# Carrier pallet for a batch sputtering (PVD) machine

**Who needs it**
- Wafer fabs that coat 200 mm wafers in batches. The pallet holds three wafers under the targets and keeps coating off the machine's rotating table.
- It is a wear part: taken out, stripped, refitted, and sold as a spare.
- Volume: 60 a year.

**Wafers**
- Silicon, SEMI M1: 200 mm across, 0.725 mm thick, 53 g. Centres on a 357 mm circle, 120° apart.
- Loaded under vacuum by robot and lift pins, up to 1 mm off centre. They must settle flat unaided at a dry friction of up to 0.6.
- Side play over a 200.0 mm wafer: 0.3 to 1.5 mm, from 20 to 120 °C.
- They stay in place at 20 rpm.

**Machine interfaces** (from the table's axis, first wafer at 90°)
- Lift pins: three per wafer, up to 8 mm across, 120° apart on a 149 mm circle about the wafer's centre, one toward the axis; up to 2 mm off position when cold.
- Table: flat, water-cooled aluminium with M5 threads 12.5 mm deep; at least 7 mm must engage.
- Threads on 318 and 402 mm circles: 18° either side of each wafer's radial line, and at 30° and 150°. The 402 circle has one more at 270°.
- Central threads (x, y): (0, 30.5), (±30.5, 0), (±30.5, −59), (±30.5, −118).
- Screws: the machine's own vented ISO 10642 M5×16.

**Heat and bias**
- Plasma puts 1,000 W into the pallet, spread over its face. The pallet may run at most 5 K hotter than the table.
- Up to 500 W of bias passes from table to wafers.

**Environment**
- Base pressure 1e-7 mbar, argon plasma, bake-out at 120 °C. No trapped gas, no shed particles.

**Size and handling**
- At most 650 mm across, 12 mm above the table, and 7.5 kg.
- One gloved person lifts it off once it is unscrewed.

## Design

## What the loads say

The mechanical loads are small. Three wafers weigh 3 × 0.053 × 9.81 = 1.6 N. At 20 rpm (2.09 rad/s) and a radius of 178.5 mm, a wafer feels 2.09² × 0.1785 = 0.78 m/s², or 0.08 of its weight, outward. Gravity can hold it, with a wall as a stop.

Heat, wafer location and screw depth set the design. The wafer circle, pin circles and thread pattern are the machine's. The pattern has mirror symmetry only, so the pallet fits one way and needs no key.

## One plate or several pieces

| Choice | Option | Result |
|---|---|---|
| Build | **One plate with sunk pockets** | One joint between pallet and table |
| | Base plate with three wafer inserts | A second bare joint under each wafer adds almost 4 K; breaks the 5 K limit |
| Wafer hold | **Gravity and a wall** | Enough against 0.08 of the weight |
| | Clamp fingers | Shade the wafer and need an actuator |
| Lead-in | **Bevel 20° from upright** | Wafer sticks only above a friction of 0.70 |
| | Bevel at 45° | Sticks above 0.41; fails at 0.6 |
| | Upright wall only | Accepts 0.5 mm off centre; fails at 1 mm |
| Thickness | **10 mm** | 6.3 kg |
| | 12 mm | About 7.7 kg; too heavy |
| | 8 mm | Only 0.15 mm of metal under the pocket countersinks |

## Metal that matches the table

Countersunk screws allow no sliding, so the pallet must grow with the aluminium table. It must also conduct and stay light. Stainless steel of this shape would weigh about 18 kg and copper more.

Aluminium 6061-T6 does all three. Across 10 mm, 1,000 W over 0.25 m² drops 1,000 × 0.010 / (166 × 0.25) = 0.24 K. The joint to the table matters more: at an assumed 1,000 W/m²K it adds 4 K. If the pallet runs 5 K hotter than the table, the mismatch at the outer screws is 5 × 23.6e-6 × 201 = 0.024 mm.

The surface stays bare, because anodising would insulate the bias path. Underside and floors are held to Ra 0.8 µm. The underside is flat within 0.2 mm unclamped, and the floors are flat and parallel to the clamped underside within 0.05 mm.

## A pocket that catches and then locates

**Diameter: 201 mm.** Over 100 K the pocket grows 0.47 mm and the wafer 0.05 mm. Play therefore goes from 1.0 to 1.42 mm, or 1.47 mm at the top of the ±0.05 tolerance. That is nearly as wide as the 1.5 mm limit allows, and a wide pocket is the easiest to hit.

**Upright wall: 0.9 mm.** At its lower tolerance it still stands 0.125 mm above the wafer, which leaves room for bow. If the bevel ran down to the floor, play at half the wafer's thickness would grow by 2 × 0.36 × tan 20° = 0.26 mm and break the limit when hot.

**Bevel: 2.1 mm high, 20° from upright.** A misplaced wafer rests half on the bevel and half on the floor. It locks only if the friction angle exceeds half the 70° slope: tan 35° = 0.70. The bevel widens the radius by 0.76 mm, giving a mouth of 202.5 mm. With every pocket tolerance against it, the pocket still catches a wafer 1.2 mm off centre.

**Depth: 3 mm**, the sum of wall and bevel. This leaves a 7 mm floor.

## Screws below every wafer

Half of the 24 screws lie under wafers, so no head may stand proud. Each sits in a recess 11.4 mm across and 2 mm deep, above a 90° countersink of 11.2 mm and a 5.5 mm bore.

- **Face screws:** seat plane 8 mm above the table, so 16 − 8 = 8 mm engages. Without the recess it would be 6 mm, which is too little.
- **Pocket screws:** seat plane at 5 mm, so 11 mm engages and the 12.5 mm thread is deep enough. The countersink is 2.85 mm deep and leaves 2.15 mm of bore below it, including the edge break.

## Lift holes that allow for growth

The farthest pin hole lies 225 mm from the axis and moves 0.53 mm outward over 100 K. An 8 mm pin that is 2 mm astray then needs 8 + 2 × 2.53 = 13.1 mm. The holes are 14 mm.

## Rim and grip

The pocket wall reaches a radius of 279 mm. A rebate under the rim starts 3.5 mm outside it, 10 mm wide and 3 mm high, for a plastic lever, and for fingertips once the rim is raised. That makes the disc 585 mm across, and no wafer lies over the rebate. Filling the permitted 650 mm would add about 1.7 kg and exceed the mass limit. Tapped lifting holes in the face would fill with coating.

## Making sixty a year

| Piece | Material | Process | What it asks of the shape |
|---|---|---|---|
| Pallet | Aluminium 6061-T6, stretched T651 plate, 12 mm | Laser-cut disc, then milled on both sides | 1 mm to remove from each face; all features open to top or underside |

Casting tooling does not pay at this volume, and rolled plate is sounder in vacuum. The top and pockets are roughed first, then the underside is milled, then the top is finished. Roughing is thus over before either face gets its final cut. One tool setting finishes all three floors, and one 90° tool cuts countersinks and edge breaks.

Hole mouths are broken 0.2 mm, because burrs shed particles; rim edges are broken 0.4 mm. The top is grained with the floors masked, and the pallet is then washed, dried and baked.

The plate is the only bought item. The screws come with the machine.

## Fitting it to the table

1. Vent the chamber, lower the pins and wipe the table.
2. Hold the pallet by the rebate, match the central holes and let the rim down on plastic levers, clear of fingers and without sliding.
3. Start all 24 screws so that their cones centre the pallet, then tighten crosswise from the centre outward.
4. Check that every head is sunk and that the pins pass at all three stations.
5. Teach the robot at loading temperature and correct it as that changes: pocket centres move 0.42 mm outward over 100 K.

## Check against the brief

| Target | Verdict |
|---|---|
| Three wafers on a 357 mm circle | Met |
| Settles from 1 mm off centre | Met in geometry when clean and taught at loading temperature: 1.2 mm. Missed if taught at 120 °C and loaded at 20 °C: 1 + 0.42 = 1.42 mm off, so the robot must follow the heat |
| Settles at a friction of 0.6 | To be tested; calculated limit 0.70, less on milling cusps |
| Play 0.3 to 1.5 mm | Met: 0.95 to 1.47 mm |
| Stripped and refitted | Not shown: the widest pocket has 0.03 mm of play to spare when hot, so its wall may lose only 0.014 mm; choose the stripping method to suit and gauge pockets afterwards |
| Stays in place at 20 rpm | Met: upright wall as stop |
| Pins clear | Met: about 0.5 mm left at worst |
| Thread engagement 7 to 12.5 mm | Met: 8 and 11 mm |
| At most 5 K above the table | To be tested: about 4.2 K if the assumed joint is even, but the foot runs 81 mm beyond the outer screws. Work out the contact there first; if it is too poor, add a conductive foil |
| 500 W bias | Bare metal path; to be tested |
| 1e-7 mbar, no trapped gas | All holes go through and the screws are vented; pressure to be tested |
| Argon plasma, no shed particles | Bare metal, hole and rim edges broken; to be tested |
| 120 °C bake-out | Met: T6 is aged at 160 °C or more |
| Coating kept off the table | Met under the disc, bar stray atoms in the 3 mm gap at the rim, and only with all pockets loaded; an empty one exposes its lift holes and needs a dummy wafer. Table beyond 585 mm is bare: ask its diameter |
| 650 mm, 12 mm, 7.5 kg | Met: 585 mm, 10 mm, 6.3 kg |
| One-person lift | To be tested; 3 mm is too low for a gloved finger, so a lever must start the lift; it isn't in the model yet |
| 60 a year | Suited to small-batch milling; not costed |

Still open:

- **Wafer cooling.** Gravity presses a wafer down with only 0.52 N / 0.0314 m² = 17 Pa, so it will run hotter than its floor. By how much needs a test, and the fab must say how hot it may get.
- **Edge shading.** The face stands 2.3 mm above the wafer. At a centred wafer's edge, the near side blocks atoms arriving lower than about 61°. Film thickness there needs a test; if the fab finds it too thin, the pocket must become shallower.
- **Coating build-up.** About 0.2 mm on the bevel would use up the spare catching range, so the pallet must be stripped before then.
- **Many cones.** Twenty-four countersinks cannot float, so the hole pattern must match the table closely. Its position tolerance isn't set yet: ask for the table's.

design.py (build123d, millimetres) builds the pieces and their assembly, and ends with product, the parts list, where each made piece names the folder of its shop programs. Its other words: bodies: what moves as one, the first standing still; order: each copy with the way it comes from, and how far; stands: false if it is held, hung or bolted down; mounted: what a wall, door or bench holds; part_of: the larger machine; carries: the load of its use; yearly: how many are made in a year; spec: the ratings, loads, sizes and flows of such a product.

FILE: design.py
"""PVD carrier pallet for three 200 mm wafers, screwed to the cooled aluminium table of a sputtering machine."""
from math import radians, tan

from build123d import *


# Disc
DISC_D = 585
THICK = 10
RIM_BREAK = 0.4
HOLE_BREAK = 0.2
REBATE_WIDTH, REBATE_HEIGHT = 10, 3  # under the rim, for fingertips or a plastic lever

# Limits of the faces that pass heat
UNDERSIDE_FLAT = 0.2  # unclamped
FLOOR_FLAT = 0.05  # each floor flat, and parallel to the clamped underside
CONTACT_RA = 0.8  # micrometres, underside and floors

# Wafer pocket 200: takes a SEMI M1 wafer, 200 x 0.725, whose back lies on the flat floor
WAFER_D = 200
POCKET_D = WAFER_D + 1
POCKET_DEPTH = 3  # the floor keeps concentric cutter tracks and is drawn flat
WALL_HEIGHT = 0.9  # upright and higher than a bowed wafer, it stops the wafer's edge
POCKET_TOL = 0.05  # plus or minus, on diameter, depth and wall height
BEVEL_ANGLE = 20  # from upright: a wafer laid 1.2 aside slides home, even at a dry friction of 0.6
POCKET_CIRCLE = 357
POCKET_ANGLES = (90, 210, 330)

# Lift-pin holes; angles from the pocket's radial line
LIFT_D = 14
LIFT_CIRCLE = 149
LIFT_ANGLES = (60, 180, 300)

# Sunk seats with ISO 273 clearance; they take the machine's vented ISO 10642 M5x16 screws
# The cones allow no sliding: the table is aluminium too, and warms and bakes with the pallet, within 5 K
# Wafers are loaded under vacuum, so every recess lies open during pump-down
SCREW_D = 5.5
SEAT_D = 11.2
SEAT_ANGLE = 90
RECESS_D = 11.4
RECESS_DEPTH = 2

# Screw pattern: two bolt circles and a central U, so that the pallet fits the table one way only
OUTER_CIRCLE = 402
INNER_CIRCLE = 318
SCREW_SPREAD = 18  # degrees either side of each pocket's radial line
OUTER_GAP_ANGLES = (30, 150, 270)
INNER_GAP_ANGLES = (30, 150)
U_WIDTH = 61
U_PITCH = 59
U_ROWS = 3

FLOOR = THICK - POCKET_DEPTH
FOOT_D = DISC_D - 2 * REBATE_WIDTH
BEVEL_HEIGHT = POCKET_DEPTH - WALL_HEIGHT
BEVEL_WIDTH = BEVEL_HEIGHT * tan(radians(BEVEL_ANGLE))


def on_circle(diameter, angle):
    return Vector(diameter / 2, 0).rotate(Axis.Z, angle)


POCKETS = [on_circle(POCKET_CIRCLE, a) for a in POCKET_ANGLES]
LIFT_HOLES = [centre + on_circle(LIFT_CIRCLE, a + b)
              for centre, a in zip(POCKETS, POCKET_ANGLES) for b in LIFT_ANGLES]
POCKET_SCREWS = [on_circle(d, a + side * SCREW_SPREAD)
                 for a in POCKET_ANGLES for side in (-1, 1) for d in (INNER_CIRCLE, OUTER_CIRCLE)]
FACE_SCREWS = [
    *[on_circle(OUTER_CIRCLE, a) for a in OUTER_GAP_ANGLES],
    *[on_circle(INNER_CIRCLE, a) for a in INNER_GAP_ANGLES],
    Vector(0, U_WIDTH / 2),
    *[Vector(side * U_WIDTH / 2, -row * U_PITCH) for row in range(U_ROWS) for side in (-1, 1)],
]


def make_pallet():
    top, floor = Plane.XY.offset(THICK), Plane.XY.offset(FLOOR)
    with BuildPart() as pallet:
        # Disc, rebated under the rim; its plain underside passes heat and bias to the table
        with BuildSketch():
            Circle(DISC_D / 2)
        extrude(amount=THICK)
        with BuildSketch():
            Circle(DISC_D / 2)
            Circle(FOOT_D / 2, mode=Mode.SUBTRACT)
        extrude(amount=REBATE_HEIGHT, mode=Mode.SUBTRACT)
        chamfer([face.outer_wire().edge() for face in pallet.faces().filter_by(Plane.XY)], RIM_BREAK)

        # Wafer pockets: an upright wall under a steep lead-in bevel
        with BuildSketch(top), Locations(POCKETS):
            Circle(POCKET_D / 2)
        extrude(amount=-POCKET_DEPTH, mode=Mode.SUBTRACT)
        with Locations(top.offset(-BEVEL_HEIGHT / 2)), Locations(POCKETS):
            Cone(POCKET_D / 2, POCKET_D / 2 + BEVEL_WIDTH, BEVEL_HEIGHT, mode=Mode.SUBTRACT)

        # Lift-pin holes
        with Locations(floor), Locations(LIFT_HOLES):
            Hole(LIFT_D / 2)

        # Screw holes: a recess, and a countersink at its bottom
        for face, screws in ((top, FACE_SCREWS), (floor, POCKET_SCREWS)):
            with BuildSketch(face), Locations(screws):
                Circle(RECESS_D / 2)
            extrude(amount=-RECESS_DEPTH, mode=Mode.SUBTRACT)
            with Locations(face.offset(-RECESS_DEPTH)), Locations(screws):
                CounterSinkHole(SCREW_D / 2, SEAT_D / 2, counter_sink_angle=SEAT_ANGLE)

        # Both mouths of every hole are broken: burrs shed particles
        flats = pallet.faces().filter_by(Plane.XY).group_by(Axis.Z)
        faces = [face for z in (0, FLOOR, THICK) for face in flats.group(z)]
        mouths = [wire.edge() for face in faces for wire in face.inner_wires()]
        chamfer([edge for edge in mouths if edge.radius < LIFT_D], HOLE_BREAK)
    return pallet.part


if __name__ == "__main__":
    assembly = Compound(children=[
        Location((0, 0, 0)) * make_pallet(),  # Pallet-1
    ])

product = {
    "name": "PVD carrier pallet for three 200 mm wafers",
    "yearly": 60,
    "part_of": "batch sputtering (PVD) machine",
    # The plate is bought stretched for stress relief, temper T651
    "pieces": {"Pallet": {"folder": "pallet", "material": "aluminium 6061-T6", "finish": "brushed aluminium"}},
    "bodies": {"pallet": ["Pallet-1"]},
    "stands": False,
    "mounted": ["Pallet-1"],  # screwed down on the machine's table, which turns it
    "order": [{"put": ["Pallet-1"]}],
    "carries": [{"on": ["Pallet-1"], "newtons": 1.6}],  # three wafers of 53 g
    "spec": {
        "size": [DISC_D, DISC_D, THICK],
        "grams": 6300,
        "wafer": WAFER_D,
        "mates": [
            *[["Pallet-1", f"wafer pocket {WAFER_D}", [p.X, p.Y, FLOOR], [0, 0, 1]] for p in POCKETS],
            *[["Pallet-1", f"PCD {d}", [0, 0, 0], [0, 0, -1]] for d in (INNER_CIRCLE, OUTER_CIRCLE)],
        ],  # the table takes 8 and 9 unevenly spaced screws on these circles, and 7 in the U
        "vacuum": ["Pallet-1"],
        "mbar": 1e-7,
        "meets": ["Ar plasma"],
        "range_c": [20, 120],
        "bake_c": 120,
        "rpm": 20,
    },
}
